To: design team
Subject: kick-off, robot car kit

We are starting a two-wheel robot car kit with an Arduino controller and a panning ultrasonic sensor. Our customer is a brand that sells online to beginners and school clubs. The car drives ahead, stops at an obstacle, looks to both sides and turns toward the clearer one. It is a cheap product. Plan for 20,000 kits a year.

The buyer builds it in an evening with small hand tools and no soldering. It travels by parcel in a carton of 250 x 170 x 80 mm inside, which must survive drops from 1 m. Cracked parts and burnt electronics cause the returns we fear most. A shorted supply or a jammed wheel must do no damage, and a broken piece must be replaceable without scrapping the car.

Targets:
- Built, with leads and at any sensor angle: within 270 x 180 x 150 mm, to fit a storage tray. At most 550 g without cells.
- Payload 0.3 kg, carried on top.
- At least 0.5 m/s on a level indoor floor. Loaded, it climbs a 1 in 10 ramp and crosses a 2 mm door strip.
- The sensor turns at least 80° each way, goes from side to side within half a second, and finds a wall at 2 m.
- 9 V supply from cells that any supermarket sells, 4 W in level driving, at least an hour on one set.
- At least a dozen free M3 fixing points for the buyer's own parts.

Fixed interfaces:
- Controller to the Uno outline, 68.6 x 53.4 mm, with holes at (14.0, 2.5), (15.3, 50.7), (66.1, 7.6) and (66.1, 35.5) from the corner by the power jack. USB type B; 5.5 x 2.1 mm jack.
- Wheel shafts that take common hobby wheels and speed discs: 5.4 mm diameter, 3.7 mm over two flats.

Processes and suppliers are open.

**Design reasoning**

**What ramp and door strip ask of the wheels**

The car may weigh 0.47 kg, six AA cells add 0.14 kg and the payload 0.3 kg: 0.91 kg, or 8.9 N. A 1 in 10 ramp takes 0.89 N, and rolling at 3% takes 0.27 N. On 65 mm wheels that is 1.16 x 32.5 / 2 = 18.9 N mm a wheel.

The door strip is harder for a moment. I estimate that the driven wheels carry 6.3 N. A 2 mm edge lies 11.2 mm ahead of the axle, so lifting both wheels takes 6.3 x 11.2 / 2 = 35 N mm each.

**Two flat plates, not a tub**

A moulded tub would be stiff, but it fills the carton with air and needs a large tool. One flat plate would just hold the driver, controller and cells in a row, with no room for a payload. I choose two plates routed from 3 mm polycarbonate. The lower one carries wheels, caster, sensor head and driver. The deck, 147 x 96 mm and a tab for the switch, carries controller and cells and leaves about 35 mm free at its front for the payload, with four M3 holes to tie it down. Hole patterns can change without a tool.

Three brass posts hold the deck 40 mm up. The driver's tallest terminal ends 14.6 mm above the lower plate, which leaves 25 mm for wiring.

Each wheel pushes up with 3.2 N, 38 mm outside its mounting, which is 122 N mm. On a strip only as wide as that mounting, less its screw holes, this gives 122 / (8.2 x 3² / 6) = 10 MPa. Even doubled at the holes' edges, acrylic's 70 MPa or polycarbonate's 60 would carry that, but acrylic is brittle in a drop and cracks if its screws are overtightened, which beginners will do.

Polycarbonate is tougher and bends more. With the whole 8.9 N in the middle of the 107 mm between axle and caster, the plate sags by 8.9 x 107³ / (48 x 2350 x 214) = 0.45 mm. If only the 15 mm strip between the two mountings held the wheels, each would lean by 122 x 52 / (2 x 2350 x 34) = 0.04 rad, or 2.3°. Its top then moves in by less than 1 mm, and the plate's edge is 3.8 mm away.

The plate lies 12 mm above the axis, so a speed disc over 24 mm across would touch it. A slot of 18 x 6 mm over each inner shaft end makes room. A 28 mm disc needs 2 x √(14² - 12²) = 14.4 mm of its length and ends 1 mm below the plate's top. It sits on the last 3.5 mm of the shaft, beside the motor block and not in front of it, and goes on before the gearmotor is hung. The slots take 12 of the plate's 95 mm and lie in front of the strip that holds the wheels. The sensor's lead passes between them.

**A trailing roller behind**

A 12 mm ball would be simpler than a caster. At a 2 mm edge it needs a push of 1.1 times its load, and a 25 mm roller needs 0.65 times. With 2.6 N on it, the roller asks for 1.7 N. So I use a pressed steel fork on sixteen 2.5 mm balls, with a nylon roller trailing by 13 mm. The cells sit above it and balance the sensor head at the front.

**Forty-eight to one in 18.8 mm**

A size 130 motor gives 2.6 N mm stalled at 6 V. Through 8:32, 16:32, 16:32 and 12:36 the ratio is 48. At about 64% efficiency, 2.6 x 48 x 0.64 = 80 N mm stalled, and I rate it at 30 N mm running. Half the ratio would leave about 15 N mm, less than the ramp needs.

A motor laid across the car would need only spur gears, but its 25 mm length beside the 18.8 mm case makes a unit over 40 mm wide. I lay it lengthwise, and its pinion turns a crown gear. The gears are moulded acetal, module 0.5, stacked on two 2 mm steel pins 12 mm apart. Jammed at 9 V and 1.4 A, the last mesh carries 80 x 1.4 / 1.2 / 9 = 10.4 N, and its pinion's roots see 10.4 / (2.2 x 0.5 x 0.3) = 31.5 MPa, against about 65 for acetal.

The output shaft runs in the bores of the ABS case, and its two ends are joined by one of the pins. The wheel load presses on the inner bearing with 3.1 N, 15.2 mm from where the outer end grips the pin, and so bends it: 3.1 x 15.2 / 0.785 mm³ = 60 MPa, well under steel's fatigue limit of some 200 MPa.

The case halves close with pegs and two tapping screws, and a soft TPU strap holds the motor. Two M3 bolts clamp each gearbox to a block sawn from aluminium bar, which hangs from the plate by two screws. The bolts are 30 mm long, and their ends reach 2.3 mm into the hollow wheel with about 0.7 mm to the rim.

The wheels are ABS hubs with stretched-on thermoplastic rubber tyres. The shaft's flats drive them. Six crush ribs hold them on with an estimated 45 N, still to be tested.

**A head that turns round its own servo**

An upright servo with the sensor on top would raise the sensor by most of the servo's 26 mm height. I hang the servo upside down instead. Its output stands still in a horn on the base, and the case turns with a two-part ABS bracket closed round it.

The turning part weighs about 25 g at a radius near 20 mm. To reach 500° a second in 0.02 s takes 0.025 x 0.02² x 436 = 0.004 N m, and I allow 0.02 for friction and leads. The servo is rated at 0.06 N m and peaks at 0.18.

The sensor board stands with a tongue in the bracket's foot, which takes the push of its plug. Two twisted wires hold its top. The bracket's upper ears stay empty; they would suit a tilt servo.

**Six AA cells and three fuses**

A 9 V block holds about 0.5 Ah, so 4 W, or 0.44 A, empties it in about an hour. Six AA cells last longer and supply a stalled motor. They snap into a polypropylene holder with riveted contacts. A 1.75 A resettable fuse replaces the middle link and guards against a short.

A stalled motor takes 1.4 A. Each gets its own resettable fuse in its lead, not in the model or parts list yet, which holds 0.5 A and trips from 1 A. The ramp takes 18.9 / 80 x 1.2 = 0.28 A a motor, so it doesn't trip.

Without a switch the buyer would have to lift a cell, which is too slow with hair caught at a wheel, and pulling the plug would leave the driver live. So a 6 A rocker switch sits in the red lead between holder and plug and cuts off both boards. It snaps into the deck's tab behind the left wheel, inside the wheels' width. Its two leads push on, either way round.

**Leads that follow the pan**

Keyed plugs join the controller to driver and sensor, through a 16 x 32 mm window in the deck. The usual servo plug isn't keyed. Turned round, it would send the servo's current through a controller pin, so the servo's lead has a keyed plug too, with three ways. The sensor's lead has a fold that the pan draws out, and the servo's lead rises in a coil and arches over the deck. The motor leads pass up through the plate to screw terminals. The supply's two leads can be swapped at theirs, so the driver still needs a guard against reversed supply. Clips on the holder take the pull off its solder tags.

**From factory to kitchen table**

The factory closes the gearmotors, rivets caster and holder, fits the tyres, solders the leads and puts the keyed plug on the servo's lead. The buyer fits the driver, bolts on the blocks and hangs the gearmotors, then adds caster and head. The deck is loaded beside the chassis, plugged in and screwed on from below. The wheels and the last plugs follow. The tools are cross-head drivers, a small flat one for the terminals, a 2 mm hexagon key, a 5.5 mm spanner and pliers for the tie wires. A worn caster is replaced whole; most other pieces come off with screws.

**Check against the brief**

- Size: met, about 242 x 162 x 133 mm of 270 x 180 x 150, with the head at its worst angle and the leads included.
- Mass: met by estimate, 470 g of 550.
- Payload: met by calculation, 0.3 kg in the middle of the deck's front, tied down at four M3 holes. Over the front post the deck sees 1.5 x 30 / (31.6 x 3² / 6) = 1 MPa.
- Speed: met by calculation. 220 rpm free is 0.75 m/s at 6 V, and about 0.7 m/s remains under level load before extra gear drag, against 0.5.
- Ramp: met, 18.9 against 30 N mm.
- Door strip: met for a moment only, 35 against 80 N mm stalled.
- Pan: met by calculation, 90° each way for 80°, and with drag 180 / 440 = 0.4 s from side to side, within 0.5.
- Wall at 2 m: to be tested; this class of sensor should reach 4 m.
- Stopping and turning at an obstacle: not shown. The controller's code has to be written, and the stopping distance measured.
- Supply: 9 V is met. The 4 W is to be tested on the level; the ramp takes about 6 W.
- Running time: met by estimate, about 1.4 Ah / 0.7 A = 2 h, where one is needed.
- Fixing points: met. Of 33 spare M3 holes, four of them in the deck, the driver and gearboxes cover ten; 23 stay free, and a dozen are needed.
- Controller: outline, holes and jack are met, with three of the four holes screwed to the deck. The USB type B socket isn't in the model yet; it has to be drawn, with room for its plug.
- Wheel shafts: met for wheels, 5.4 mm and 3.7 over the flats, and by calculation for speed discs up to 28 mm across.
- Carton: the plate is 214 mm long and the caster about 34 mm tall; packing and drops are to be tested.
- Short and jam protection: not complete. The motors' fuses and the guard against reversed supply have to be added, then tested.
- Assembly in an evening without soldering: to be tested with beginners.
- Replaceable pieces: met; wheels pull off, and gearmotors, caster, head, boards and holder unscrew.
- Cost: not costed. Polycarbonate sheet costs more than acrylic; its price has to be worked out, and so has the routing of 40,000 plates a year.

Weak spots: the servo's plastic output gear can strip if the head is held or forced round; a metal-geared servo or a slipping horn must be chosen before release. Without encoders, straight running depends on how well the motors match; the drift has to be measured and trimmed in the code.

design.py (build123d, millimetres) builds the pieces and their assembly, and ends with product, the parts list, where each made piece names the folder of its shop programs. Its other words: bodies: what moves as one, the first standing still; joins: how the copies of a body hold; joints: a tree, each at 0 in the pose drawn; couples: gears, screws, belts and cables; rolls: how it runs on the floor; cables: drawn only; order: each copy with the way it comes from, and how far; show: about six seconds of the product at work; along: threaded on before the wire is fixed; yearly: how many are made in a year; spec: the ratings, loads, sizes and flows of such a product; drives: what moves each axis; tools: tool points with their payload. Part 1 of 3:

FILE: design.py
"""Two-wheel Arduino robot car. x runs rearward from the wheel axle, y to the car's right, z up from the floor."""

import math

from build123d import *


DRAFT, SHUT_OFF_DRAFT = 1.0, 3.5
SLOPE, HALF_SLOPE, SHUT_OFF = (math.tan(math.radians(angle)) for angle in (DRAFT, DRAFT / 2, SHUT_OFF_DRAFT))
UP = (Align.CENTER, Align.CENTER, Align.MIN)
DOWN = (Align.CENTER, Align.CENTER, Align.MAX)
M3, M3_CLEAR, NUT_H, NUT_AF = 3.0, 3.4, 2.4, 5.5
TAP_DRILL = 2.5
DRILL_POINT = TAP_DRILL / 2 / math.tan(math.radians(59))
TAPPER, TAPPER_PILOT, TAPPER_CLEAR = 1.7, 1.35, 2.0
PITCH, SUPPLY_PITCH = 2.54, 5.0

# Wheel
WHEEL_R, WHEEL_W, WHEEL_Y = 32.5, 26.0, 51.3
RIM_R, RIM_BORE_R, RIM_LEDGE_R, RIM_BAND_R = 26.0, 24.4, 23.0, 26.7
SPOKES, SPOKE_BACK, SPOKE_FACE, SPOKE_TIP, SPOKE_VALLEY, SPOKE_ANGLE = 5, 20.8, 24.0, 5.0, 10.0, 120
DISH_R, DISH_FLOOR, BUTTON_R, VALLEY_R = 9.5, 20.8, 4.7, 6.0
SOCKET_PLAY, RIB_R, RIB_GRIP, RIB_L, RIB_PITCH = 0.18, 0.2, 0.04, 4.0, 2.6  # the socket's crush ribs
TREAD_PITCHES, TREAD_DEPTH, TREAD_WALL, SIDEWALL, BEAD_GRIP = 30, 1.0, 1.8, 2.6, 0.55
TREAD_ROWS = ((2.1, 2.6, 0.0, 15), (6.0, 2.8, 0.0, -15), (10.6, 4.4, 0.2, 0))  # from the middle, width, stagger in pitches, lean
TREAD_BLOCK = 5.6

# Gearbox, 48:1. Its z runs along the output shaft toward the wheel, from the joint of the halves.
GEARBOX_Y, CASE_H, CASE_HALF, CASE_WALL, CASE_ROOF = 38.0, 22.4, 9.4, 1.3, 1.2
CASE_FRONT, MOTOR_X, NECK_END, NECK_HALF = -11.2, 25.8, 37.8, 8.7
CASE_FLOOR = CASE_HALF - CASE_ROOF
BOLT_X, BOLT_PITCH, BOLT_HOLE = 20.6, 17.5, 3.2
CASE_BOLTS = [(BOLT_X, side * BOLT_PITCH / 2) for side in (-1, 1)]
CASE_SCREWS = [(23.0, 4.9), (23.0, -4.9)]
CASE_SCREW_SEAT, CASE_SCREW_WELL = 7.6, 3.6
PEGS, PEG_D, PEG_H = [(-8.9, 8.9), (-8.9, -8.9)], 1.4, 2.0
LUG_X, LUG_L, LUG_W = 32.5, 2.4, 3.6
SHAFT_D, SHAFT_FLATS, SHAFT_END, FLATS_FROM = 5.4, 3.7, 18.3, 10.3  # the TT gearmotor's double-D shaft
MODULE, PRESSURE_ANGLE = 0.5, math.radians(20)
PINION_TEETH, WHEEL_TEETH, MID_TEETH, LAST_TEETH, OUTPUT_TEETH, LAST_SHIFT = 8, 32, 16, 12, 36, 0.25
PINION_SHIFT, CROWN_BACKLASH = 0.45, 0.035
PIN_X = MODULE * (WHEEL_TEETH + MID_TEETH) / 2
PIN_D, PIN_RUNNING, PIN_TIGHT, PIN_SEAT = 2.0, 2.1, 1.95, 1.97
GEAR_PIN_L, GEAR_PIN_Z, AXLE_PIN_L, JOURNAL_D = 18, -8.0, 24, 5.9
AXLE_SEAT_END = AXLE_PIN_L / 2  # the pin bottoms in both bores, so its length sets the second gear's end play
END_PLAY, STACK_PLAY, THRUST_FILM, COLLAR_R, COLLAR_T = 0.2, 0.15, 0.05, 3.8, 1.2
COLLAR_Z = CASE_FLOOR - END_PLAY - COLLAR_T
CROWN_BOSS, CROWN_BACK, CROWN_ROOT, CROWN_TIP, CROWN_PINION_TOP, CROWN_RING = -5.3, -4.0, -2.8, -1.6, 2.1, (7.8, 8.9)
SECOND_Z, THIRD_Z, OUTPUT_Z, SECOND_FACE, THIRD_FACE, OUTPUT_FACE = -0.3, 3.3, 5.6, 1.8, 1.6, 2.2
PINION_X, PINION_L = 18.8, 4.0
MOTOR_D, MOTOR_FLATS, CAN_L, MOTOR_L, MOTOR_SHAFT = 20.0, 15.0, 20.0, 25.0, 7.0  # size 130
STRAP_T, STRAP_W, STRAP_STRETCH = 0.8, 13.0, 0.3
BLOCK_W, BLOCK_T, BLOCK_H, BLOCK_SCREWS, BLOCK_TAP = 15.0, 5.0, 24.0, 8.0, 6.5
BLOCK_Y = GEARBOX_Y - CASE_HALF - BLOCK_T / 2

# Plates and posts
SHEET, PLATE_Z, PLATE_W, PLATE_REAR, PLATE_CORNER = 3.0, 44.5, 95.0, 130.0, 10.0
NOSE_X, NOSE_BLEND, WING_TIP, WING_ROOT = -83.5, (-62.0, 57.0), (-40.5, 68.0), -34.0
CABLE_HOLE_X, CABLE_HOLE_D = -25.0, 18.0
PLATE_TOP = PLATE_Z + SHEET
POST_AF, LONG_POST, SHORT_POST, POST_TAP, POST_DRILL = 5.0, 40.0, 11.0, 7.0, 9.0  # M3 hexagon standoffs
POST_CORNER_R, POST_FACE_R = POST_AF / math.sqrt(3), POST_AF / 2 - 0.1
DECK_POSTS = [(-5.0, 0.0), (104.0, 40.5), (104.0, -40.5)]
DECK_Z = PLATE_TOP + LONG_POST
DECK_TOP = DECK_Z + SHEET
DECK_FRONT, DECK_REAR, DECK_W, DECK_CORNER = -21.0, 126.0, 96.0, 5.0
PAYLOAD_X, PAYLOAD_GRID = -4.0, (20.0, 60.0)
DISC_SLOT, DISC_SLOT_Y = (18.0, 6.0), 21.5  # for speed discs up to 28 mm across
SWITCH_AT, SWITCH_TAB, SWITCH_CUT, SWITCH_DEPTH, SWITCH_PITCH = (88.0, -56.5), (30.0, 19.5), (19.2, 13.0), 13.0, 9.0  # snap-in rocker, on a tab of the deck
BLADE, SLEEVE = (0.8, 4.8, 7.0), (3.4, 6.4, 10.0)
SINK_D = 6.75  # for ISO 10642 M3
SPARE_PAIRS = [(-72, 8), (-56, 43), (-42.5, 43), (-31.5, 32), (-9.5, 40), (6, 40), (49, 8.5), (87.5, 40.5), (94.5, 36.5), (94, 26.5), (102, 26.5)]
SPARE_SINGLES = [(11.5, 0), (18, 0), (62.5, 0), (76.5, 0), (83, 0), (92.5, 0), (52, -21.5)]
LEAD_HOLES = [(54.5, side * 32.0) for side in (-1, 1)]  # for the motor leads
SPARE_WIDE, WIDE_D = (114.0, 19.0), 4.0

# Caster, 1 inch
CASTER_X, CASTER_HOLES, FLANGE_SIZE, CASTER_T = 107.0, (30.0, 23.0), (38.0, 31.0), 1.0
FLANGE_Z = PLATE_Z - SHORT_POST - CASTER_T
BALL_D, BALLS, RACE_R, FLANGE_DISH, FLANGE_HOLE = 2.5, 16, 7.0, 1.4, 3.6
FORK_R, FORK_GAP, FORK_BEND, FORK_REAR, SKIRT, EAR_R = 12.5, 1.9, 3.0, 10.5, 5.0, 5.0
FORK_TOP = FLANGE_Z - FORK_GAP
TRAIL, ROLLER_R, ROLLER_W, AXLE_D = 13.0, 12.5, 13.0, 4.0
ROLLER_HUB = FORK_R - CASTER_T - 0.3
KINGPIN_D, KINGPIN_SHOULDER, KINGPIN_HEAD, KINGPIN_SET = 4.0, 5.5, (8.0, 1.3), (6.0, 0.9)
AXLE_HEAD, AXLE_SET = (7.0, 1.2), (6.0, 1.0)

# Head. Its origin lies on the pan axis, in the end face of the servo's gear tower.
PAN_X, PAN_RISE, PAN_RANGE = -67.5, 12.0, 90
BASE_X, BASE_HOLES, BASE_RIM, BASE_T = -63.0, (30.0, 21.0), 3.2, 2.5
BASE_Z = PLATE_TOP + SHORT_POST
PAN_Z = BASE_Z + PAN_RISE
CUP_R, CUP_H, CUP_WALL = 11.6, 13.5, 1.4
CUP_FILLET, BOSS_BLEND, BASE_SCREW_SEAT = 0.8, 1.0, 5.8
HORN_SEAT, HORN_T, HORN_HUB, HORN_H, HORN_ARM, HORN_SCREW_R, HORN_SCREW_SEAT = 7.8, 3.5, 7.0, 5.5, 9.7, 7.2, 6.3
SPLINE_D, SPLINE_TEETH, SPLINE_L = 4.8, 20, 4.6  # SG90 spline
SERVO_L, SERVO_W, SERVO_H, SERVO_WALL, TOWER_H = 22.2, 11.8, 26.2, 0.6, 4.0  # SG90 case
SERVO_REAR = SERVO_W / 2
SERVO_FRONT, SERVO_MIDDLE = SERVO_REAR - SERVO_L, SERVO_REAR - SERVO_L / 2
TAB_Z, TAB_T, TAB_L, TAB_HOLES, SERVO_CAP_Z = 7.8, 2.5, 5.0, 28.0, 21.7
SERVO_DECK = TAB_Z + TAB_T
SERVO_INSIDE, SERVO_BOARD_Z = SERVO_DECK + 1, SERVO_DECK + 12.5
SERVO_PIN_X, SERVO_MOTOR_X = -6.0, -11.6
SERVO_STAGES = ((0.4, 7, 23), (0.3, 8, 32), (0.25, 10, 38), (0.2, 9, 47))  # module, pinion, wheel, from the output back
SERVO_FACES, SERVO_SHIFT, SERVO_PLAY = (3.6, 3.5, 1.3, 0.9), 0.4, 0.1  # the wheels' widths follow their torque
SERVO_WHEEL_ZS = [1 + sum(SERVO_FACES[:k]) + k * SERVO_PLAY for k in range(len(SERVO_FACES))]
SERVO_FLOOR = SERVO_INSIDE - SERVO_WALL
SERVO_SCREW_GRID, SERVO_SCREW_HEAD, SERVO_SCREW_L = (19.8, 9.4), (1.8, 0.7), 17.5
CHEEK_Y, CHEEK_T, CHEEK_LOW, SHELF_Z, SHELF_T = 14.5, 3.5, 20.0, 25.2, 2.0
EAR_AT, CHEEK_EAR_R, CHEEK_APEX = (-24.0, 33.8), 4.8, (-10.5, 37.2)
WINDOW = [(-14.8, 25.6), (-2.0, 25.6), (-8.5, 31.2), (-14.8, 31.2)]
LEG_T, LEG_W, LEG_LOW, LEG_SCREW_Z, LEAD_Z = 4.0, 7.5, 5.8, 13.8, 24.0
LEG_XS = (SERVO_FRONT - 0.1 - LEG_T / 2, SERVO_REAR + 0.1 + LEG_T / 2)
SHELF_FRONT, SHELF_REAR, SHELF_LOW, SHELF_CHAMFER = LEG_XS[0] - LEG_T / 2 - 0.1, LEG_XS[1] + LEG_T / 2 + 0.1, SHELF_Z - SHELF_T, 4.0
SENSOR_X, SENSOR_Z, SENSOR_SIZE, SENSOR_T, SENSOR_HOLES = -22.5, 18.9, (45.0, 20.0), 1.2, (40.0, 16.0)
CAN_D, CAN_H, CAN_PITCH, CAN_LEADS = 16.0, 12.0, 26.0, 10.0
TONGUE_W, TONGUE_Z, TONGUE_PLAY, FOOT_WALL = 8.0, 5.2, 0.1, 1.2  # the sensor's tongue, and the bracket's foot that it stands in
TIE_D, TWIST_PITCH, TWIST_L = 0.5, 2.0, 3.0

# Boards
BOARD_T, SPACER_H = 1.6, 3.0
UNO_SIZE, UNO_AT = (68.6, 53.4), (67.6, -42.5)  # Arduino Uno R3 outline, holes and socket rows
UNO_HOLES = [(14.0, 2.5), (66.1, 7.6), (66.1, 35.5), (15.3, 50.7)]
JACK_AT, USB_AT, SERVO_PINS = (11.6, 9.6), (8.7, 36.85), (60.5, 30.0)
JACK_TAGS = [(0, 0, 90), (-6, 0, 90), (-3, -4.7, 0)]
SIGNAL_WAYS, RANGING_WAYS, SERVO_WAYS = 5, 4, 3
UNDER_SOCKETS = [(40.0, 36.6, SIGNAL_WAYS), (54.6, 36.6, RANGING_WAYS)]  # JST PH, for the driver and the sensor
DECK_WINDOW, DECK_WINDOW_AT = (16.0, 32.0), (31.0, 2.0)  # finger room for the plugs under the controller
DRIVER_X, DRIVER_SIZE, DRIVER_HOLES = 59.5, (57.0, 53.0), (49.0, 44.0)
DRIVER_SOCKET, SUPPLY_TERMINAL, LEFT_TERMINAL, RIGHT_TERMINAL = (16.0, 8.0), (12.0, -18.0), (-7.5, -17.5), (-17.0, 16.5)
INPUT_STRIP, INPUTS = (-23.5, 0.0), 8
SENSOR_SOCKET = (12.5, -6.0)  # JST GH
JACK_L, JACK_W, JACK_H, JACK_AXIS, BARREL_D, BARREL_PIN = 14.4, 9.0, 11.0, 6.5, 5.5, 2.1  # DC 5.5 x 2.1
PLUG_D, PLUG_L, RELIEF_L = 10.0, 17.5, 13.0
HEADER_H, HEADER_PIN, PIN_SQUARE = 2.5, 6.0, 0.64
SOCKET_H, KEYED_PLUG_H, PLUG_GRIP = 6.0, 8.0, 0.04

# Cell holder for six AA cells, IEC R6, 14.5 x 50.5
HOLDER_X, HOLDER_L, HOLDER_W, HOLDER_H, HOLDER_WALL, END_WALL = 97.5, 58.0, 95.0, 15.5, 1.1, 1.6
CELLS, CELL_PITCH, CELL_Z, DIVIDER_T = 6, 15.6, 9.3, 1.15  # bays 14.6 wide, and dividers thick enough to fill
DIVIDER_LOW, DIVIDER_HIGH, DIVIDER_RAMP, SIDE_LOW = 5.0, 12.5, (15.0, 20.5), 8.5
BEAD_X, BEAD_W, BEAD_Z, BEAD_TOP = 22.0, 2.0, 12.1, 13.2  # the dividers' beads close over the cells
CURL_X, CURL_IN, CURL_Z, CURL_TOP = 18.0, 0.9, 12.8, 14.3
BEAD_WINDOW, CURL_WINDOW = (4.6, 5.5), (14.0, 4.0)  # in the floor under each catch
CLIP_YS, CLIP_W, CLIP_H, CLIP_SLOT, CLIP_BARB, LEAD_D = (-44.0, -8.0, 26.0), 4.0, 6.0, 1.1, 0.15, 1.2  # the rear wall's lead clips
HOLDER_FLOOR = 2.0
RIVET_D, RIVET_HEAD, RIVET_SET, RIVET_BORE = 2.6, (5.0, 0.9), (4.4, 0.5), (1.5, 1.6)
LINK_T, SPRING_WIRE, SPRING_L, SPRING_R, SPRING_TURNS = 0.3, 0.6, 10.5, (4.6, 2.6), 4
FUSE_BAY, FUSE_BODY, FUSE_SHIFT = 2, (7.5, 5.0, 0.8), 1.2  # a strap PTC links the two middle cells


def polar(radius, degrees):
    return radius * math.cos(math.radians(degrees)), radius * math.sin(math.radians(degrees))


def corners(size, x=0.0):
    """The four holes of a rectangular pattern about (x, 0)."""
    return [(x + i * size[0] / 2, j * size[1] / 2) for i in (-1, 1) for j in (-1, 1)]


def turned(points):
    """The half section through (radius, height) points, ready to revolve about Z."""
    return Face(Wire.make_polygon([(r, 0, z) for r, z in points]))


def involute(angle):
    return math.tan(angle) - angle


def half_tooth(module, teeth, shift, radius):
    """Half the angle, in degrees, that a tooth takes up at this radius; the backlash is a fifth of the module."""
    base = module * teeth / 2 * math.cos(PRESSURE_ANGLE)
    at_pitch = (math.pi / 2 + 2 * shift * math.tan(PRESSURE_ANGLE) - 0.1) / teeth
    return math.degrees(at_pitch + involute(PRESSURE_ANGLE) - involute(math.acos(min(1, base / radius))))


def gear(module, teeth, z, shift=0.0, gap_first=False, addendum=1.0, dedendum=1.25):
    """A spur gear's outline at height z, with a tooth on +X, or a gap."""
    pitch = module * teeth / 2
    root, tip = pitch - module * (dedendum - shift), pitch + module * (addendum + shift)
    start = max(root, pitch * math.cos(PRESSURE_ANGLE))
    flank = (start, (start + tip) / 2, tip)
    step, edges = 360 / teeth, []

    def point(middle, side, radius):
        return Vector(*polar(radius, middle + side * half_tooth(module, teeth, shift, radius)), z)

    for k in range(teeth):
        middle = (k + gap_first / 2) * step
        for side in (-1, 1):
            edges.append(Edge.make_three_point_arc(*(point(middle, side, r) for r in flank)))
            if start > root:
                edges.append(Edge.make_line(point(middle, side, root), point(middle, side, start)))
        edges.append(Edge.make_line(point(middle, -1, tip), point(middle, 1, tip)))
        edges.append(Edge.make_line(point(middle, 1, root), point(middle + step, -1, root)))
    return Face(Wire(edges))


def double_d(diameter, flats, z=0.0):
    with BuildSketch(Plane.XY.offset(z)) as section:
        Circle(diameter / 2)
        Rectangle(2 * diameter, flats, mode=Mode.INTERSECT)
    return section.sketch


def spline(z, play=0.0):
    step = 360 / SPLINE_TEETH / 2
    radii = (SPLINE_D / 2 + play, SPLINE_D / 2 - 0.2 + play)
    return Face(Wire.make_polygon([(*polar(radii[k % 2], k * step), z) for k in range(2 * SPLINE_TEETH)]))


# ---------------------------------------------------------------- frame

BLOCK_HOLES = corners((BLOCK_SCREWS, 2 * BLOCK_Y), BOLT_X)
HEAD_POSTS = corners(BASE_HOLES, BASE_X)
CASTER_POSTS = corners(CASTER_HOLES, CASTER_X)
DRIVER_SCREWS = corners(DRIVER_HOLES, DRIVER_X)[1:]  # the front left hole stays empty
UNO_SCREWS = [(UNO_AT[0] - v, UNO_AT[1] + u) for u, v in UNO_HOLES[:3]]
PAYLOAD_HOLES = corners(PAYLOAD_GRID, PAYLOAD_X)


def make_chassis_plate():
    with BuildPart() as plate:
        with BuildSketch() as outline:
            with BuildLine():
                nose = ThreePointArc((NOSE_BLEND[0], -NOSE_BLEND[1]), (NOSE_X, 0), NOSE_BLEND)
                for side, end in ((1, 1), (-1, 0)):
                    tip = (WING_TIP[0], side * WING_TIP[1])
                    TangentArc(nose @ end, tip, tangent=(nose % end) * side)
                    Polyline(tip, (WING_ROOT, side * PLATE_W / 2), (PLATE_REAR, side * PLATE_W / 2))
                Line((PLATE_REAR, -PLATE_W / 2), (PLATE_REAR, PLATE_W / 2))
            make_face()
            for x, radius in ((PLATE_REAR, PLATE_CORNER), (WING_ROOT, PLATE_CORNER), (WING_TIP[0], 2.5)):
                fillet(outline.vertices().filter_by_position(Axis.X, x - 0.1, x + 0.1), radius)
            with Locations((CABLE_HOLE_X, 0)):
                Circle(CABLE_HOLE_D / 2, mode=Mode.SUBTRACT)
            spare = SPARE_SINGLES + [(x, side * y) for x, y in SPARE_PAIRS for side in (-1, 1)]
            with Locations(*spare, *LEAD_HOLES, *BLOCK_HOLES, *HEAD_POSTS, *DECK_POSTS, *CASTER_POSTS, *DRIVER_SCREWS):
                Circle(M3_CLEAR / 2, mode=Mode.SUBTRACT)
            with Locations(SPARE_WIDE, (SPARE_WIDE[0], -SPARE_WIDE[1])):
                Circle(WIDE_D / 2, mode=Mode.SUBTRACT)
            # Speed discs on the inner shaft ends reach into these slots
            with Locations((0, DISC_SLOT_Y), (0, -DISC_SLOT_Y)):
                SlotOverall(*DISC_SLOT, mode=Mode.SUBTRACT)
            # A driver reaches the horn's centre screw through this hole
            with Locations((PAN_X, 0)):
                Circle(WIDE_D / 2, mode=Mode.SUBTRACT)
        extrude(amount=SHEET)
    return plate.part


def make_deck():
    with BuildPart() as deck:
        with BuildSketch() as outline:
            with Locations(((DECK_FRONT + DECK_REAR) / 2, 0)):
                RectangleRounded(DECK_REAR - DECK_FRONT, DECK_W, DECK_CORNER)
            # The switch's tab, beside the cell holder
            with Locations((SWITCH_AT[0], -DECK_W / 2)):
                RectangleRounded(SWITCH_TAB[0], 2 * SWITCH_TAB[1], DECK_CORNER)
            fillet([v for v in outline.vertices() if abs(v.Y + DECK_W / 2) < 0.01 and abs(v.X - SWITCH_AT[0]) < SWITCH_TAB[0]], 3)
            with Locations(SWITCH_AT):
                RectangleRounded(*SWITCH_CUT, 1, mode=Mode.SUBTRACT)
            with Locations(*DECK_POSTS, *UNO_SCREWS, *PAYLOAD_HOLES):
                Circle(M3_CLEAR / 2, mode=Mode.SUBTRACT)
            with Locations(DECK_WINDOW_AT):
                RectangleRounded(*DECK_WINDOW, 3, mode=Mode.SUBTRACT)
        extrude(amount=SHEET)
    return deck.part


def post(length):
    with BuildPart() as part:
        with BuildSketch():
            RegularPolygon(POST_CORNER_R, 6)
        extrude(amount=length)
        revolve(turned([(0, 0), (POST_FACE_R, 0), (POST_FACE_R + 1, 1), (POST_FACE_R + 1, length - 1), (POST_FACE_R, length), (0, length)]), Axis.Z, mode=Mode.INTERSECT)
    return part.part


def blind_thread(depth, drilled):
    """Half section of a tapped M3 hole that runs down from z = 0 and ends in the drill's point."""
    return turned([(0, 0), (M3 / 2, 0), (M3 / 2, -depth), (TAP_DRILL / 2, -depth), (TAP_DRILL / 2, -drilled), (0, -drilled - DRILL_POINT)])


def make_long_post():
    with BuildPart() as part:
        add(post(LONG_POST))
        for end in (Pos(0, 0, LONG_POST), Rot(180, 0, 0)):
            revolve(end * blind_thread(POST_TAP, POST_DRILL), Axis.Z, mode=Mode.SUBTRACT)
    return part.part


def make_short_post():
    with BuildPart() as part:
        add(post(SHORT_POST))
        Hole(M3 / 2)
    return part.part


BLOCK_AXIS = PLATE_Z - WHEEL_R


def make_motor_block():
    """Its top face, at z = 0, lies against the chassis plate."""
    with BuildPart() as block:
        Box(BLOCK_W, BLOCK_T, BLOCK_H, align=DOWN)
        with Locations(Plane.XZ), Locations(*[(0, side * BOLT_PITCH / 2 - BLOCK_AXIS) for side in (-1, 1)]):
            Hole(BOLT_HOLE / 2)
        for x in (-BLOCK_SCREWS / 2, BLOCK_SCREWS / 2):
            revolve(Pos(x, 0) * blind_thread(BLOCK_TAP, BLOCK_TAP + 2), Axis((x, 0, 0), (0, 0, 1)), mode=Mode.SUBTRACT)
    return block.part


# ---------------------------------------------------------------- gearmotor

def case_half():
    """What the two halves share: gear room, motor neck, strap lug, front eye and bolt holes. The joint face is z = 0."""
    with BuildPart() as half:
        with BuildSketch() as plan:
            with Locations(((CASE_FRONT + MOTOR_X) / 2, 0)):
                Rectangle(MOTOR_X - CASE_FRONT, CASE_H)
            fillet(plan.vertices().group_by(Axis.X)[0], 4)
        extrude(amount=CASE_HALF, taper=DRAFT)
        fillet(half.edges().group_by(Axis.Z)[-1], 0.6)
        with BuildSketch(Plane.YZ.offset(MOTOR_X - 1)):
            Circle(CASE_H / 2 - 0.1)
            Rectangle(CASE_H, NECK_HALF, align=(Align.CENTER, Align.MIN), mode=Mode.INTERSECT)
        extrude(amount=NECK_END - MOTOR_X + 1)
        split(bisect_by=Plane((NECK_END, 0, 0), z_dir=(1, 0, SLOPE)), keep=Keep.BOTTOM)
        with BuildSketch() as eye:
            with Locations((CASE_FRONT - 2, 0)):
                RectangleRounded(6, 5, 0.8)
        extrude(amount=1.2)
        with Locations((LUG_X, 0, NECK_HALF - 0.5)):
            Box(LUG_L, LUG_W, 2.3, align=UP)

        room_r = CASE_H / 2 - CASE_WALL
        with BuildSketch() as room:
            Rectangle(2 * room_r, 2 * room_r)
            fillet(room.vertices().group_by(Axis.X)[0], 7)
            with Locations((PIN_X / 2, 0)):
                Rectangle(PIN_X, 2 * room_r)
            with Locations((PIN_X, 0)):
                Circle(room_r)
                Rectangle(MOTOR_X - CASE_WALL - PIN_X, 5.8, align=(Align.MIN, Align.CENTER))
        extrude(amount=CASE_FLOOR, taper=DRAFT, mode=Mode.SUBTRACT)
        seat = Plane((MOTOR_X - SLOPE * MOTOR_FLATS / 2, 0, 0), x_dir=(0, 1, 0), z_dir=(1, 0, -SLOPE))
        extrude(seat * double_d(MOTOR_D + 0.1, MOTOR_FLATS + 0.1), NECK_END, dir=(1, 0, 0), mode=Mode.SUBTRACT)
        with Locations((MOTOR_X, 0, 0)):
            Cylinder(3.1, 4, rotation=(0, 90, 0), mode=Mode.SUBTRACT)

        with Locations((0, 0, CASE_HALF - 0.5)):
            Cylinder(4.2, 0.9, align=UP)
        Hole(JOURNAL_D / 2 + 0.1)
        with Locations((CASE_FRONT - 2.7, 0)):
            Hole(1.3)
        with Locations(*CASE_BOLTS):
            Cone(BOLT_HOLE / 2 + 0.09, BOLT_HOLE / 2, CASE_HALF, align=UP, mode=Mode.SUBTRACT)
    return half.part


def make_inner_case():
    with BuildPart() as half:
        add(case_half())
        boss_z = -CROWN_BOSS
        with Locations((PIN_X, 0, boss_z)):
            Cone(2.2, 2.3, CASE_FLOOR - boss_z + 0.2, align=UP)
            Cylinder(PIN_SEAT / 2, -GEAR_PIN_Z - boss_z, align=UP, mode=Mode.SUBTRACT)
        with Locations(*CASE_SCREWS):
            Cylinder(TAPPER_PILOT / 2, 6, align=UP, mode=Mode.SUBTRACT)
        with Locations(*PEGS):
            Cylinder(PEG_D / 2 + 0.05, PEG_H + 1, align=UP, mode=Mode.SUBTRACT)
    return half.part


def make_outer_case():
    with BuildPart() as half:
        add(case_half())
        with Locations((PIN_X, 0, CASE_FLOOR)):
            Cylinder(2.1, CASE_ROOF + 2.2, align=UP)
            Cylinder(PIN_D / 2 + 0.03, GEAR_PIN_Z + GEAR_PIN_L + 0.3 - CASE_FLOOR, align=UP, mode=Mode.SUBTRACT)
        with Locations(*CASE_SCREWS):
            Cone(TAPPER_CLEAR / 2 + 0.08, TAPPER_CLEAR / 2, CASE_SCREW_SEAT, align=UP, mode=Mode.SUBTRACT)
            with Locations((0, 0, CASE_SCREW_SEAT)):
                Cylinder(CASE_SCREW_WELL / 2, CASE_HALF, align=UP, mode=Mode.SUBTRACT)
        with Locations(*PEGS):
            Cone(PEG_D / 2 - 0.1, PEG_D / 2, PEG_H, align=DOWN)
    return half.part


def make_pinion():
    with BuildPart() as pinion:
        extrude(gear(MODULE, PINION_TEETH, 0, PINION_SHIFT, addendum=0.85, dedendum=1.5), PINION_L, dir=(0, 0, 1))
        Hole(PIN_TIGHT / 2)
    return pinion.part


def crown_tooth(radius):
    """A face tooth's section at this radius: the rack that the pinion runs with there."""
    rolling = radius * PINION_TEETH / WHEEL_TEETH
    lean = math.tan(math.acos(MODULE * PINION_TEETH / 2 * math.cos(PRESSURE_ANGLE) / rolling))
    half = rolling * math.radians(180 / PINION_TEETH - half_tooth(MODULE, PINION_TEETH, PINION_SHIFT, rolling)) - CROWN_BACKLASH
    widths = [(min(half - (z + rolling) * lean, 0.42 * radius * math.tau / WHEEL_TEETH), z) for z in (CROWN_ROOT - 0.05, CROWN_TIP)]
    return Face(Wire.make_polygon([(radius, w, z) for w, z in widths] + [(radius, -w, z) for w, z in widths[::-1]]))


def make_crown_gear():
    """The tooth force keeps its long hub on the case's boss, and the hub's other end keeps the third gear off the pinion."""
    foot = CROWN_BOSS + THRUST_FILM
    with BuildPart() as crown:
        with Locations((0, 0, CROWN_BACK)):
            Cylinder(CROWN_RING[1] + 0.15, CROWN_ROOT - CROWN_BACK, align=UP)
        with Locations((0, 0, foot)):
            Cylinder(2.1, THIRD_Z - STACK_PLAY - foot, align=UP)
        tooth = loft([crown_tooth(radius) for radius in CROWN_RING], mode=Mode.PRIVATE)
        with PolarLocations(0, WHEEL_TEETH, start_angle=180 / WHEEL_TEETH):
            add(tooth)
        extrude(gear(MODULE, MID_TEETH, CROWN_ROOT, gap_first=True), CROWN_PINION_TOP - CROWN_ROOT, dir=(0, 0, 1))
        Hole(PIN_RUNNING / 2)
    return crown.part


def compound(low, face, high, pinion_teeth, shift, gap_first):
    with BuildPart() as part:
        extrude(gear(MODULE, WHEEL_TEETH, low, gap_first=gap_first), face, dir=(0, 0, 1))
        extrude(gear(MODULE, pinion_teeth, low + face, shift, gap_first), high - low - face, dir=(0, 0, 1))
        Hole(PIN_RUNNING / 2)
    return part.part


def make_second_gear():
    return compound(SECOND_Z, SECOND_FACE, OUTPUT_Z - END_PLAY, MID_TEETH, 0, False)


def make_third_gear():
    return compound(THIRD_Z, THIRD_FACE, CASE_FLOOR - STACK_PLAY, LAST_TEETH, LAST_SHIFT, True)


def shaft_end(start):
    """A journal from start, and the double-D end with its lead-in."""
    with BuildPart() as shaft:
        with Locations((0, 0, start)):
            Cone(JOURNAL_D / 2, JOURNAL_D / 2 - 0.05, FLATS_FROM - start, align=UP)
        extrude(double_d(SHAFT_D, SHAFT_FLATS, FLATS_FROM), SHAFT_END - FLATS_FROM)
        chamfer(shaft.edges().group_by(Axis.Z)[-1], 0.3)
    return shaft.part


def shaft_bore(start, seat):
    """Half section of a shaft's bore: clear of the axle pin from start, gripping it from seat, with a shoulder for its end, and vented beyond."""
    return turned([(0, start), (PIN_RUNNING / 2 + 0.03, start), (PIN_D / 2, seat - 0.2), (PIN_TIGHT / 2, seat), (PIN_TIGHT / 2, AXLE_SEAT_END),
                   (0.5, AXLE_SEAT_END), (0.75, SHAFT_END), (0, SHAFT_END)])


def make_output_gear():
    with BuildPart() as output:
        extrude(gear(MODULE, OUTPUT_TEETH, OUTPUT_Z, -LAST_SHIFT), OUTPUT_FACE, dir=(0, 0, 1))
        with Locations((0, 0, OUTPUT_Z)):
            Cylinder(COLLAR_R, CASE_FLOOR - END_PLAY - OUTPUT_Z, align=UP)
        add(shaft_end(OUTPUT_Z))
        revolve(shaft_bore(OUTPUT_Z, OUTPUT_Z + 0.6), Axis.Z, mode=Mode.SUBTRACT)
    return output.part


def make_inner_shaft():
    """The output's other end. Its sleeve holds the second gear up to its mesh."""
    with BuildPart() as shaft:
        add(shaft_end(COLLAR_Z))
        sleeve = END_PLAY - SECOND_Z
        revolve(turned([(0, sleeve), (2.1, sleeve), (2.2, COLLAR_Z), (COLLAR_R, COLLAR_Z), (COLLAR_R, COLLAR_Z + COLLAR_T), (0, COLLAR_Z + COLLAR_T)]), Axis.Z)
        revolve(shaft_bore(sleeve, COLLAR_Z), Axis.Z, mode=Mode.SUBTRACT)
    return shaft.part


STRAP_END = MOTOR_X + MOTOR_L


def make_motor_strap():
    """A U along z: its bottom bears on the motor's end cap at z = 0, and it is stretched until its windows hook over the lugs."""
    lug, length = STRAP_END - LUG_X - STRAP_STRETCH, STRAP_END - LUG_X + LUG_L / 2 + 2.2
    with BuildPart() as strap:
        with BuildSketch(Plane.XZ) as section:
            with Locations((0, -STRAP_T)):
                Rectangle(2 * (NECK_HALF + STRAP_T), length + STRAP_T, align=(Align.CENTER, Align.MIN))
            fillet(section.vertices().group_by(Axis.Y)[0], 1.2 + STRAP_T)
            RectangleRounded(2 * NECK_HALF, 2 * length, 1.2, align=(Align.CENTER, Align.MIN), mode=Mode.SUBTRACT)
        extrude(amount=STRAP_W / 2, both=True)
        with BuildSketch(Plane.YZ):
            Polygon((-STRAP_W / 2, -1), (STRAP_W / 2, -1), (3.6, length), (-3.6, length), align=None)
            with Locations((0, lug + LUG_L / 2)):
                Rectangle(LUG_W + 0.3, LUG_L + 2, align=(Align.CENTER, Align.MAX), mode=Mode.SUBTRACT)
        extrude(amount=CASE_H, both=True, mode=Mode.INTERSECT)
        Hole(4.1)
    return strap.part


# The size 130 motor: its front face is z = 0, and its shaft points along +z

def make_motor_can():
    with BuildPart() as can:
        extrude(double_d(MOTOR_D, MOTOR_FLATS), -CAN_L)
        chamfer(can.edges().group_by(Axis.Z)[-1], 0.4)
        extrude(double_d(MOTOR_D - 1.2, MOTOR_FLATS - 1.2, -0.8), -CAN_L, mode=Mode.SUBTRACT)
        Cylinder(3, 1.6, align=UP)
        Hole(PIN_D / 2 + 0.03)
    return can.part


def make_motor_magnet():
    with BuildPart() as magnet:
        with BuildSketch(Plane.XY.offset(-3)):
            Circle(MOTOR_D / 2 - 0.6)
            Circle(6.7, mode=Mode.SUBTRACT)
            Rectangle(MOTOR_D, 11, align=(Align.MIN, Align.CENTER), mode=Mode.INTERSECT)
        extrude(amount=-12)
    return magnet.part


TERMINAL_X, TERMINAL_Y, TERMINAL_Z = 7.0, 7.4, -22.6


def make_motor_cap():
    with BuildPart() as cap:
        extrude(double_d(MOTOR_D, MOTOR_FLATS, -CAN_L), CAN_L - MOTOR_L)
        fillet(cap.edges().group_by(Axis.Z)[0], 0.8)
        extrude(double_d(MOTOR_D - 3, MOTOR_FLATS - 3, -CAN_L), CAN_L - MOTOR_L + 1.2, mode=Mode.SUBTRACT)
        with Locations((0, 0, -MOTOR_L)):
            Cylinder(4, 2, align=DOWN)
        # Brushes, and their solder tags on one flat
        with Locations(*[(side * 1.75, 2.5, TERMINAL_Z + 0.8) for side in (-1, 1)]):
            Box(0.2, 8, 1.5)
        with Locations(*[(side * TERMINAL_X, TERMINAL_Y, TERMINAL_Z) for side in (-1, 1)]):
            Box(0.4, 2.4, 1.6)
        Hole(PIN_D / 2 + 0.03)
    return cap.part


def make_motor_rotor():
    with BuildPart() as rotor:
        with BuildSketch(Plane.XY.offset(-4.5)):
            Circle(6.3)
            with PolarLocations(4.6, 3):
                Circle(1.3, mode=Mode.SUBTRACT)
                Rectangle(4, 1.4, align=(Align.MIN, Align.CENTER), mode=Mode.SUBTRACT)
        extrude(amount=-9)
        # Shaft, thrust collars, windings and commutator
        revolve(turned([(0, MOTOR_SHAFT), (0.8, MOTOR_SHAFT), (1, MOTOR_SHAFT - 0.2), (1, -0.95), (1.8, -0.95), (1.8, -2), (4, -2), (5, -4.5), (2, -4.5),
                        (2, -13.5), (5, -13.5), (4, -16), (1.6, -16), (1.6, -23.65), (1, -23.65), (1, -MOTOR_L - 2.5), (0, -MOTOR_L - 2.5)]), Axis.Z)
    return rotor.part


# ---------------------------------------------------------------- wheel

HUB_END = GEARBOX_Y + FLATS_FROM - WHEEL_Y


def make_wheel_hub():
    """The wheel's inner face is z = 0."""
    bead = SIDEWALL + 0.1
    with BuildPart() as hub:
        revolve(turned([(RIM_BORE_R + 0.2, 0), (RIM_R - 0.3, 0), (RIM_R, 0.3), (RIM_R, bead), (RIM_BAND_R - 0.3, bead), (RIM_BAND_R, SPOKE_BACK),
                        (RIM_BAND_R - 0.1, WHEEL_W - bead), (RIM_R, WHEEL_W - bead), (RIM_R, WHEEL_W - 0.3), (RIM_R - 0.3, WHEEL_W),
                        (RIM_BORE_R, WHEEL_W), (RIM_BORE_R - 0.2, SPOKE_FACE + 0.6), (RIM_LEDGE_R + 0.2, SPOKE_FACE + 0.4),
                        (RIM_LEDGE_R, SPOKE_BACK), (RIM_BORE_R - 0.2, SPOKE_BACK)]), Axis.Z)
        tip = math.degrees(math.asin(SPOKE_TIP / 2 / RIM_BORE_R))
        star = [polar(r, 360 * k / SPOKES + a) for k in range(SPOKES) for r, a in ((RIM_BORE_R, -tip), (RIM_BORE_R, tip), (SPOKE_VALLEY, 180 / SPOKES))]
        with BuildSketch(Plane.XY.offset(SPOKE_BACK)) as spokes:
            Polygon(*star, align=None)
            fillet(spokes.vertices().sort_by_distance((0, 0, 0))[:SPOKES], VALLEY_R)
        extrude(amount=SPOKE_FACE - SPOKE_BACK, taper=6)
        revolve(turned([(0, HUB_END), (4.4, HUB_END), (4.9, DISH_FLOOR - 1.6), (DISH_R + 0.6, DISH_FLOOR - 1.6), (DISH_R + 1, SPOKE_BACK), (0, SPOKE_BACK)]), Axis.Z)
        # A rib behind each spoke
        with BuildSketch(Plane.XY.offset(SPOKE_BACK)):
            with PolarLocations((RIM_BORE_R + 4.4) / 2, SPOKES):
                Rectangle(RIM_BORE_R - 2.6, 1.4)
        extrude(amount=-8, taper=DRAFT)
        revolve(turned([(BUTTON_R, DISH_FLOOR), (DISH_R - 0.8, DISH_FLOOR), (DISH_R, SPOKE_FACE), (0, SPOKE_FACE), (0, SPOKE_FACE - 0.6),
                        (BUTTON_R - 0.7, SPOKE_FACE - 0.6), (BUTTON_R - 0.2, SPOKE_FACE - 1.1)]), Axis.Z, mode=Mode.SUBTRACT)
        # Sliding socket for the TT double-D shaft: its flats drive, and six crush ribs hold the wheel on with about 45 N
        depth = SHAFT_END - FLATS_FROM + 0.4
        extrude(double_d(SHAFT_D + SOCKET_PLAY, SHAFT_FLATS + SOCKET_PLAY, HUB_END), depth, taper=DRAFT / 2, mode=Mode.SUBTRACT)
        chamfer(hub.faces().sort_by(Axis.Z)[0].inner_wires()[0].edges(), 0.4)
        across = 2 * (RIB_R - RIB_GRIP)
        with Locations((0, 0, HUB_END + depth)):
            with Locations(*corners((RIB_PITCH, SHAFT_FLATS + across)), *[(side * (SHAFT_D + across) / 2, 0) for side in (-1, 1)]):
                Cylinder(RIB_R, RIB_L, align=DOWN)
                with Locations((0, 0, -RIB_L)):
                    Cone(RIB_R / 4, RIB_R, 0.6, align=DOWN)
        with Locations((0, 0, HUB_END)):
            Cone(1.7, 1.4, DISH_FLOOR - HUB_END, align=UP, mode=Mode.SUBTRACT)
    return hub.part


def tyre_section(radius, width, inside, shoulder, crown=0.0):
    """A section about the wheel's middle plane, from the radius inside; crown is how far its edges fall."""
    flat = TREAD_ROWS[0][0] + TREAD_ROWS[0][1] / 2 + 0.4
    half = [(inside, width / 2), (radius - crown, width / 2)] + [(radius, flat)] * bool(crown)
    with BuildSketch(Plane.XZ) as section:
        Polygon(*half[::-1], *[(r, -z) for r, z in half], align=None)
        fillet([v for v in section.vertices() if v.X > inside + 1 and abs(v.Y) > flat + 1], shoulder)
    return section.sketch


def make_tyre():
    """Its middle plane is z = 0."""
    carcass_r, step = WHEEL_R - TREAD_DEPTH, 360 / TREAD_PITCHES
    with BuildPart() as blocks:
        for side in (-1, 1):
            for z, width, stagger, lean in TREAD_ROWS:
                skew = width / 2 * math.tan(math.radians(lean))
                with BuildSketch(Plane.YZ.rotated((0, 0, (stagger + side / 4) * step)).offset(carcass_r - TREAD_WALL + 0.3)):
                    Polygon(*[(i * TREAD_BLOCK / 2 + j * skew, side * (z + j * width / 2)) for i, j in ((-1, -1), (1, -1), (1, 1), (-1, 1))[::side]], align=None)
                extrude(amount=3)
        revolve(tyre_section(WHEEL_R, WHEEL_W - 0.6, RIM_R, 1.6, crown=0.45), Axis.Z, mode=Mode.INTERSECT)
    with BuildPart() as tyre:
        revolve(tyre_section(carcass_r, WHEEL_W, RIM_R - BEAD_GRIP, 2), Axis.Z)
        revolve(tyre_section(carcass_r - TREAD_WALL, WHEEL_W - 2 * SIDEWALL, RIM_R - 2, 1), Axis.Z, mode=Mode.SUBTRACT)
        with PolarLocations(0, TREAD_PITCHES):
            add(blocks.part)
    return tyre.part


# ---------------------------------------------------------------- caster: origin on the floor under the swivel

def pressed(points, radius):
    """Half section of sheet whose underside runs through the points."""
    with BuildSketch(Plane.XZ) as section:
        with BuildLine():
            FilletPolyline(*points, radius=radius)
            offset(amount=CASTER_T, side=Side.LEFT)
        make_face()
    return section.sketch


DISH_Z = FLANGE_Z - FLANGE_DISH
FLANGE_FORM = [(KINGPIN_D / 2 + 0.05, DISH_Z), (3.9, DISH_Z), (6.3, FLANGE_Z), (25, FLANGE_Z)]
RACE_EDGE = FORK_R - FORK_BEND - 0.05
RACE_FORM = [(0, FORK_TOP - CASTER_T), (RACE_R - 2, FORK_TOP - CASTER_T), (RACE_R, FLANGE_Z - BALL_D - CASTER_T - 0.16),
             (RACE_R + 2, FORK_TOP - CASTER_T), (RACE_R + 2.8, FORK_TOP - CASTER_T)]


def flange_outline():
    with BuildSketch() as outline:
        RectangleRounded(*FLANGE_SIZE, 4)
        with Locations((0, FLANGE_SIZE[1] / 2 + 28.5), (0, -FLANGE_SIZE[1] / 2 - 28.5), (FLANGE_SIZE[0] / 2 + 29.2, 0), (-FLANGE_SIZE[0] / 2 - 29.2, 0)):
            Circle(30, mode=Mode.SUBTRACT)
    return outline.sketch


def make_caster_flange():
    with BuildPart() as flange:
        revolve(pressed(FLANGE_FORM, 2), Axis.Z)
        extrude(flange_outline(), PLATE_Z, mode=Mode.INTERSECT)
        with Locations(*corners(CASTER_HOLES)):
            Cylinder(FLANGE_HOLE / 2, PLATE_Z, align=UP, mode=Mode.SUBTRACT)
    return flange.part


def fork_form(inset):
    """The drawn cup before trimming, solid: its outside, or with an inset of one thickness its inside."""
    with BuildPart() as form:
        with BuildSketch():
            Circle(FORK_R - inset)
            Rectangle(2 * TRAIL, 2 * (FORK_R - inset), align=(Align.MIN, Align.CENTER))
        extrude(amount=FORK_TOP - inset)
        fillet(form.edges().group_by(Axis.Z)[-1].sort_by(Axis.X)[:-1], FORK_BEND - inset)
    return form.part


def fork_cup():
    """The fork as it leaves the drawing die, with the ball race in its crown."""
    with BuildPart() as race:
        revolve(pressed(RACE_FORM, 2.5), Axis.Z)
        Cylinder(RACE_EDGE, PLATE_Z, align=UP, mode=Mode.INTERSECT)
    with BuildPart() as cup:
        add(fork_form(0))
        add(fork_form(CASTER_T), mode=Mode.SUBTRACT)
        Cylinder(RACE_EDGE, PLATE_Z, align=UP, mode=Mode.SUBTRACT)
        add(race.part)
    return cup.part


def make_caster_fork():
    with BuildPart() as fork:
        add(fork_cup())
        Hole(KINGPIN_SHOULDER / 2 + 0.1)
        with BuildSketch(Plane.XZ) as side:
            low = FORK_TOP - SKIRT
            ear = [(TRAIL + x, ROLLER_R + z) for x, z in (polar(EAR_R, a) for a in (220, 300, 20))]
            with BuildLine():
                Polyline(ear[2], (FORK_REAR, low - 1), (FORK_REAR, PLATE_Z), (-FORK_R - 1, PLATE_Z), (-FORK_R - 1, low), (-4, low), ear[0])
                ThreePointArc(*ear)
            make_face()
            with Locations((TRAIL, ROLLER_R)):
                Circle(AXLE_D / 2 + 0.05, mode=Mode.SUBTRACT)
        extrude(amount=FORK_R + 1, both=True, mode=Mode.INTERSECT)
    return fork.part


def rivet_head(size, z, way):
    """Section points of a rivet's head that stands on z, from its rim to the axis."""
    d, h = size
    return [(d / 2, z), (d / 2, z + way * h / 2), (d / 2 - h, z + way * h), (0, z + way * h)]


KINGPIN_SEAT = FORK_TOP - CASTER_T - 0.2


def make_kingpin():
    with BuildPart() as pin:
        revolve(turned(rivet_head(KINGPIN_HEAD, KINGPIN_SEAT, -1)[::-1]
                       + [(KINGPIN_SHOULDER / 2, KINGPIN_SEAT), (KINGPIN_SHOULDER / 2, DISH_Z), (KINGPIN_D / 2, DISH_Z), (KINGPIN_D / 2, DISH_Z + CASTER_T)]
                       + rivet_head(KINGPIN_SET, DISH_Z + CASTER_T, 1)), Axis.Z)
    return pin.part


def make_caster_axle():
    with BuildPart() as axle:
        revolve(turned(rivet_head(AXLE_HEAD, -FORK_R, -1)[::-1] + [(AXLE_D / 2, -FORK_R), (AXLE_D / 2, FORK_R)] + rivet_head(AXLE_SET, FORK_R, 1)), Axis.Z)
    return axle.part


def make_caster_roller():
    bore = AXLE_D / 2 + 0.1
    with BuildPart() as roller:
        with BuildSketch(Plane.XZ) as section:
            side = [(ROLLER_R - 0.7, ROLLER_W / 2), (ROLLER_R - 2.6, ROLLER_W / 2), (ROLLER_R - 2.9, 1.2), (4.2, 1.2), (3.9, ROLLER_HUB), (bore + 0.11, ROLLER_HUB)]
            with BuildLine():
                Polyline(*side, (bore, 0), *[(r, -z) for r, z in side[::-1]])
                ThreePointArc(side[0], (ROLLER_R, 0), (side[0][0], -side[0][1]))
            make_face()
            fillet(section.vertices().group_by(Axis.X)[-1], 0.8)
        revolve(axis=Axis.Z)
    return roller.part


# ---------------------------------------------------------------- head

HORN_SCREWS = [polar(HORN_SCREW_R, 90 * k) for k in range(4)]


def make_head_base():
    """Its origin lies on the pan axis, in the underside."""
    with BuildPart() as base:
        with BuildSketch():
            with Locations((BASE_X - PAN_X, 0)):
                RectangleRounded(BASE_HOLES[0] + 2 * BASE_RIM, BASE_HOLES[1] + 2 * BASE_RIM, BASE_RIM)
        extrude(amount=BASE_T, taper=DRAFT)
        revolve(turned([(CUP_R - CUP_WALL - 0.2, 1), (CUP_R + 0.1, 1), (CUP_R - 0.1, CUP_H), (CUP_R - CUP_WALL, CUP_H)]), Axis.Z)
        with Locations(*HORN_SCREWS):
            Cone(3.3, 3.1, HORN_SEAT, align=UP)
        # The cup and its bosses blend into each other and into the plate
        fillet([e for e in base.edges().filter_by(GeomType.BSPLINE) if e.bounding_box().size.Z > BASE_T], BOSS_BLEND)
        feet = base.edges().filter_by_position(Axis.Z, BASE_T - 0.01, BASE_T + 0.01)
        fillet([e for e in feet if math.hypot(e.position_at(0.5).X, e.position_at(0.5).Y) < CUP_R + CUP_FILLET], CUP_FILLET)
        with Locations(*HORN_SCREWS):
            Cone(2, 1.85, HORN_SCREW_SEAT, align=UP, mode=Mode.SUBTRACT)
            Hole(TAPPER_CLEAR / 2)
        Hole(HORN_HUB / 2 + 0.1)
        with Locations(*[(x - PAN_X, y, BASE_T) for x, y in HEAD_POSTS]):
            Hole(M3_CLEAR / 2)
            Cylinder(BASE_SCREW_SEAT / 2, CUP_FILLET, align=UP, mode=Mode.SUBTRACT)
    return base.part


def make_servo_horn():
    """Its face toward the servo is z = 0."""
    with BuildPart() as horn:
        with BuildSketch():
            Circle(HORN_HUB / 2 + 2.4)
            with PolarLocations(0, 2, angular_range=180):
                SlotOverall(2 * HORN_ARM, 4.6)
        extrude(amount=-HORN_T, taper=DRAFT)
        Cone(HORN_HUB / 2 - 0.1, HORN_HUB / 2, HORN_H, align=DOWN)
        extrude(spline(0, 0.02), SPLINE_L - (PAN_RISE - HORN_SEAT - HORN_T), dir=(0, 0, -1), mode=Mode.SUBTRACT)
        Hole(TAPPER_CLEAR / 2)
        with Locations(*HORN_SCREWS):
            Hole(TAPPER_PILOT / 2)
    return horn.part


def cheek_outline():
    """The side plate of a bracket half, seen from the left."""
    ear = [(EAR_AT[0] + x, EAR_AT[1] + z) for x, z in (polar(CHEEK_EAR_R, a) for a in (84, 180, 270))]
    with BuildSketch() as outline:
        with BuildLine():
            Polyline(ear[2], (SENSOR_X, ear[2][1]), (SENSOR_X, CHEEK_LOW), (SHELF_REAR - SHELF_CHAMFER, CHEEK_LOW), (SHELF_REAR, SHELF_LOW),
                     (SHELF_REAR, SHELF_Z), (SHELF_REAR - SHELF_CHAMFER, SHELF_Z), CHEEK_APEX, ear[0])
            ThreePointArc(*ear)
        make_face()
        fillet(outline.vertices().sort_by_distance((*CHEEK_APEX, 0))[0], 5)
    return outline.sketch


def shelf_undersides():
    """The planes under the shelf's two bars. They lean outward toward the joint face, as the legs do."""
    ways = (Vector(0, 1), Vector(CHEEK_LOW - SHELF_LOW, SHELF_CHAMFER).normalized())
    return [Plane((SHELF_REAR - SHELF_CHAMFER, CHEEK_LOW, CHEEK_Y), z_dir=way - Vector(0, 0, SHUT_OFF)) for way in ways]


SLOT_FRONT, FOOT_LOW = SENSOR_X - SENSOR_T - TONGUE_PLAY, TONGUE_Z - FOOT_WALL

def bracket_half(lip=0.0):
    """What the halves share, in the head's x and z; it grows along +z from the joint face at z = 0. The lip stands in front of the sensor's tongue."""
    with BuildPart() as half:
        # Shelf beside the servo, and the bars across its ends
        with BuildSketch(Plane.XY.offset(CHEEK_Y)):
            with Locations(((SHELF_FRONT + SHELF_REAR) / 2, SHELF_Z)):
                Rectangle(SHELF_REAR - SHELF_FRONT, SHELF_Z - CHEEK_LOW + 1, align=(Align.CENTER, Align.MAX))
            with Locations(((SHELF_FRONT + SHELF_REAR) / 2, SHELF_LOW)):
                Rectangle(SERVO_L - 0.2, SHELF_Z, align=(Align.CENTER, Align.MAX), mode=Mode.SUBTRACT)
        extrude(amount=-CHEEK_Y, taper=DRAFT / 2)
        for plane in shelf_undersides():
            split(bisect_by=plane, keep=Keep.TOP)
        extrude(Pos(0, 0, CHEEK_Y) * cheek_outline(), CHEEK_T, dir=(0, 0, 1), taper=DRAFT)
        with BuildSketch(Plane.XY.offset(CHEEK_Y)) as window:
            Polygon(*WINDOW, align=None)
            fillet(window.vertices(), 0.6)
        extrude(amount=CHEEK_T, taper=-DRAFT, mode=Mode.SUBTRACT)
        # Legs, slotted for the servo's tabs
        with BuildSketch():
            with Locations(*[(x, LEG_LOW) for x in LEG_XS]):
                Rectangle(LEG_T - 0.2, SHELF_Z - 1.5 - LEG_LOW, align=(Align.CENTER, Align.MIN))
            with Locations((SLOT_FRONT - lip, FOOT_LOW)):
                Rectangle(LEG_XS[0] - SLOT_FRONT + lip, TAB_Z - 0.1 - FOOT_LOW, align=(Align.MIN, Align.MIN))
        extrude(amount=LEG_W, taper=DRAFT / 2)
        # The front leg's foot seats the sensor's tongue
        with BuildSketch():
            with Locations((SENSOR_X + 0.03, TONGUE_Z - 0.03)):
                Rectangle(SENSOR_X - SLOT_FRONT + (0.03 if lip else 1), TAB_Z, align=(Align.MAX, Align.MIN))
        extrude(amount=(TONGUE_W + TONGUE_PLAY) / 2, taper=DRAFT / 2, mode=Mode.SUBTRACT)
        with BuildSketch():
            with Locations((SERVO_MIDDLE, 0)):
                Rectangle(SERVO_L + 0.3, 2 * SERVO_H + 2)
                with Locations((0, TAB_Z + TAB_T / 2)):
                    Rectangle(SERVO_L + 2 * TAB_L, TAB_T + 0.15)
        extrude(amount=SERVO_W / 2, taper=DRAFT / 2, mode=Mode.SUBTRACT)
        with Locations((LEG_XS[1], LEAD_Z + 0.7)):
            Box(LEG_T + 2, 3, 2.4, align=UP, mode=Mode.SUBTRACT)
    return half.part


LEG_SCREWS = [(x, LEG_SCREW_Z) for x in LEG_XS]


def make_left_bracket():
    with BuildPart() as half:
        add(bracket_half(lip=FOOT_WALL))
        with Locations((*EAR_AT, CHEEK_Y + CHEEK_T)):
            Cone(2.2, 2.1, 2.2, align=UP)
        with Locations((*EAR_AT, CHEEK_Y)):
            Cone(1.1, 1, CHEEK_T + 0.7, align=UP, mode=Mode.SUBTRACT)
        with Locations(*LEG_SCREWS):
            Hole(TAPPER_CLEAR / 2)
    return half.part


def make_right_bracket():
    with BuildPart() as half:
        add(bracket_half())
        # Seat and screw holes for a tilt servo's horn, which this car leaves empty
        with Locations((*EAR_AT, CHEEK_Y)):
            Cone(3.5, 3.6, CHEEK_T, align=UP, mode=Mode.SUBTRACT)
        with Locations(*[(EAR_AT[0] + x, EAR_AT[1] + 0.5) for x in (5.8, 9.4)]):
            Hole(0.8)
        with Locations(*LEG_SCREWS):
            Hole(TAPPER_PILOT / 2)
        mirror(about=Plane.XY, mode=Mode.REPLACE)
    return half.part


def sensor_tie(side):
    """Soft wire through the sensor's corner hole and the bracket's window, twisted shut. It keeps the board's top against the cheek."""
    r = TIE_D / 2
    hole, z = SENSOR_HOLES[0] / 2 - 0.7, SENSOR_Z + SENSOR_HOLES[1] / 2
    face, window, top = SENSOR_X - SENSOR_T - r, WINDOW[0][0] + r + 0.1, SENSOR_Z + SENSOR_SIZE[1] / 2 + r + 0.1
    inner, outer = CHEEK_Y - r - 0.1, CHEEK_Y + CHEEK_T + r + 0.1
    way = [(face - 0.1, inner, top), (face - 0.1, inner, z + 0.6), (face - 0.1, hole, z), (SENSOR_X + 1, hole, z), (window, outer, z), (window, inner, z)]
    twist = Plane((window - 2, side * (inner - 1.2), top), x_dir=(-1, 0, 0), z_dir=(0, -side, 0))
    with BuildPart() as tie:
        with BuildLine() as path:
            first, last = (twist * Rot(0, 0, turn) * Edge.make_helix(TWIST_PITCH, TWIST_L, r + 0.02, lefthand=side < 0) for turn in (0, 180))
            add([first, last])
            FilletPolyline(first @ 0, first @ 0 - (first % 0) * 1.2, *[(x, side * y, h) for x, y, h in way], last @ 0 - (last % 0) * 1.2, last @ 0, radius=0.4)
        with BuildSketch(Plane(first @ 1, z_dir=first % 1)):
            Circle(r)
        sweep(path=path.wire())
    return tie.part


def make_left_tie():
    return sensor_tie(-1)


def make_right_tie():
    return sensor_tie(1)


# The SG90 servo, in the head's frame: it hangs with its spline down

def servo_plan(z, inset=0.0):
    with BuildSketch(Plane.XY.offset(z)) as plan:
        with Locations((SERVO_MIDDLE, 0)):
            RectangleRounded(SERVO_L - 2 * inset, SERVO_W - 2 * inset, 0.8 - inset)
    return plan.sketch


def tower_plan(z, inset=0.0):
    with BuildSketch(Plane.XY.offset(z)) as plan:
        Circle(SERVO_W / 2 - 0.05 - inset)
        with Locations((SERVO_PIN_X / 2, 0)):
            SlotCenterToCenter(-SERVO_PIN_X, 5.6 - 2 * inset)
    return plan.sketch


SERVO_SCREWS = corners(SERVO_SCREW_GRID, SERVO_MIDDLE)


def servo_room(z):
    """The inside of the servo's three shells, between the posts that its screws pass through."""
    with BuildSketch(Plane.XY.offset(z)) as room:
        add(servo_plan(0, SERVO_WALL))
        with Locations(*SERVO_SCREWS):
            Circle(0.75, mode=Mode.SUBTRACT)
    return room.sketch


def make_servo_screw():
    return pan_screw(0.8, SERVO_SCREW_L, *SERVO_SCREW_HEAD, 0.2)


def make_servo_gear_cover():
    with BuildPart() as cover:
        extrude(servo_plan(TOWER_H), SERVO_DECK - TOWER_H)
        extrude(tower_plan(0), TOWER_H)
        with BuildSketch(Plane.XY.offset(TAB_Z)):
            with Locations((SERVO_MIDDLE, 0)):
                RectangleRounded(SERVO_L + 2 * TAB_L, SERVO_W, 0.8)
                with GridLocations(TAB_HOLES, 0, 2, 1):
                    Circle(1, mode=Mode.SUBTRACT)
        extrude(amount=TAB_T)
        extrude(servo_room(TOWER_H + SERVO_WALL), SERVO_H, mode=Mode.SUBTRACT)
        extrude(tower_plan(0.9, SERVO_WALL), TOWER_H, mode=Mode.SUBTRACT)
        Hole(SPLINE_D / 2 + 0.04)
        with Locations((SERVO_PIN_X, 0, 0.4)):
            Cylinder(0.5, 1, align=UP, mode=Mode.SUBTRACT)
        with Locations(*[(x, y, SERVO_DECK) for x, y in SERVO_SCREWS]):
            Cylinder(0.4, 3.5, align=DOWN, mode=Mode.SUBTRACT)
    return cover.part
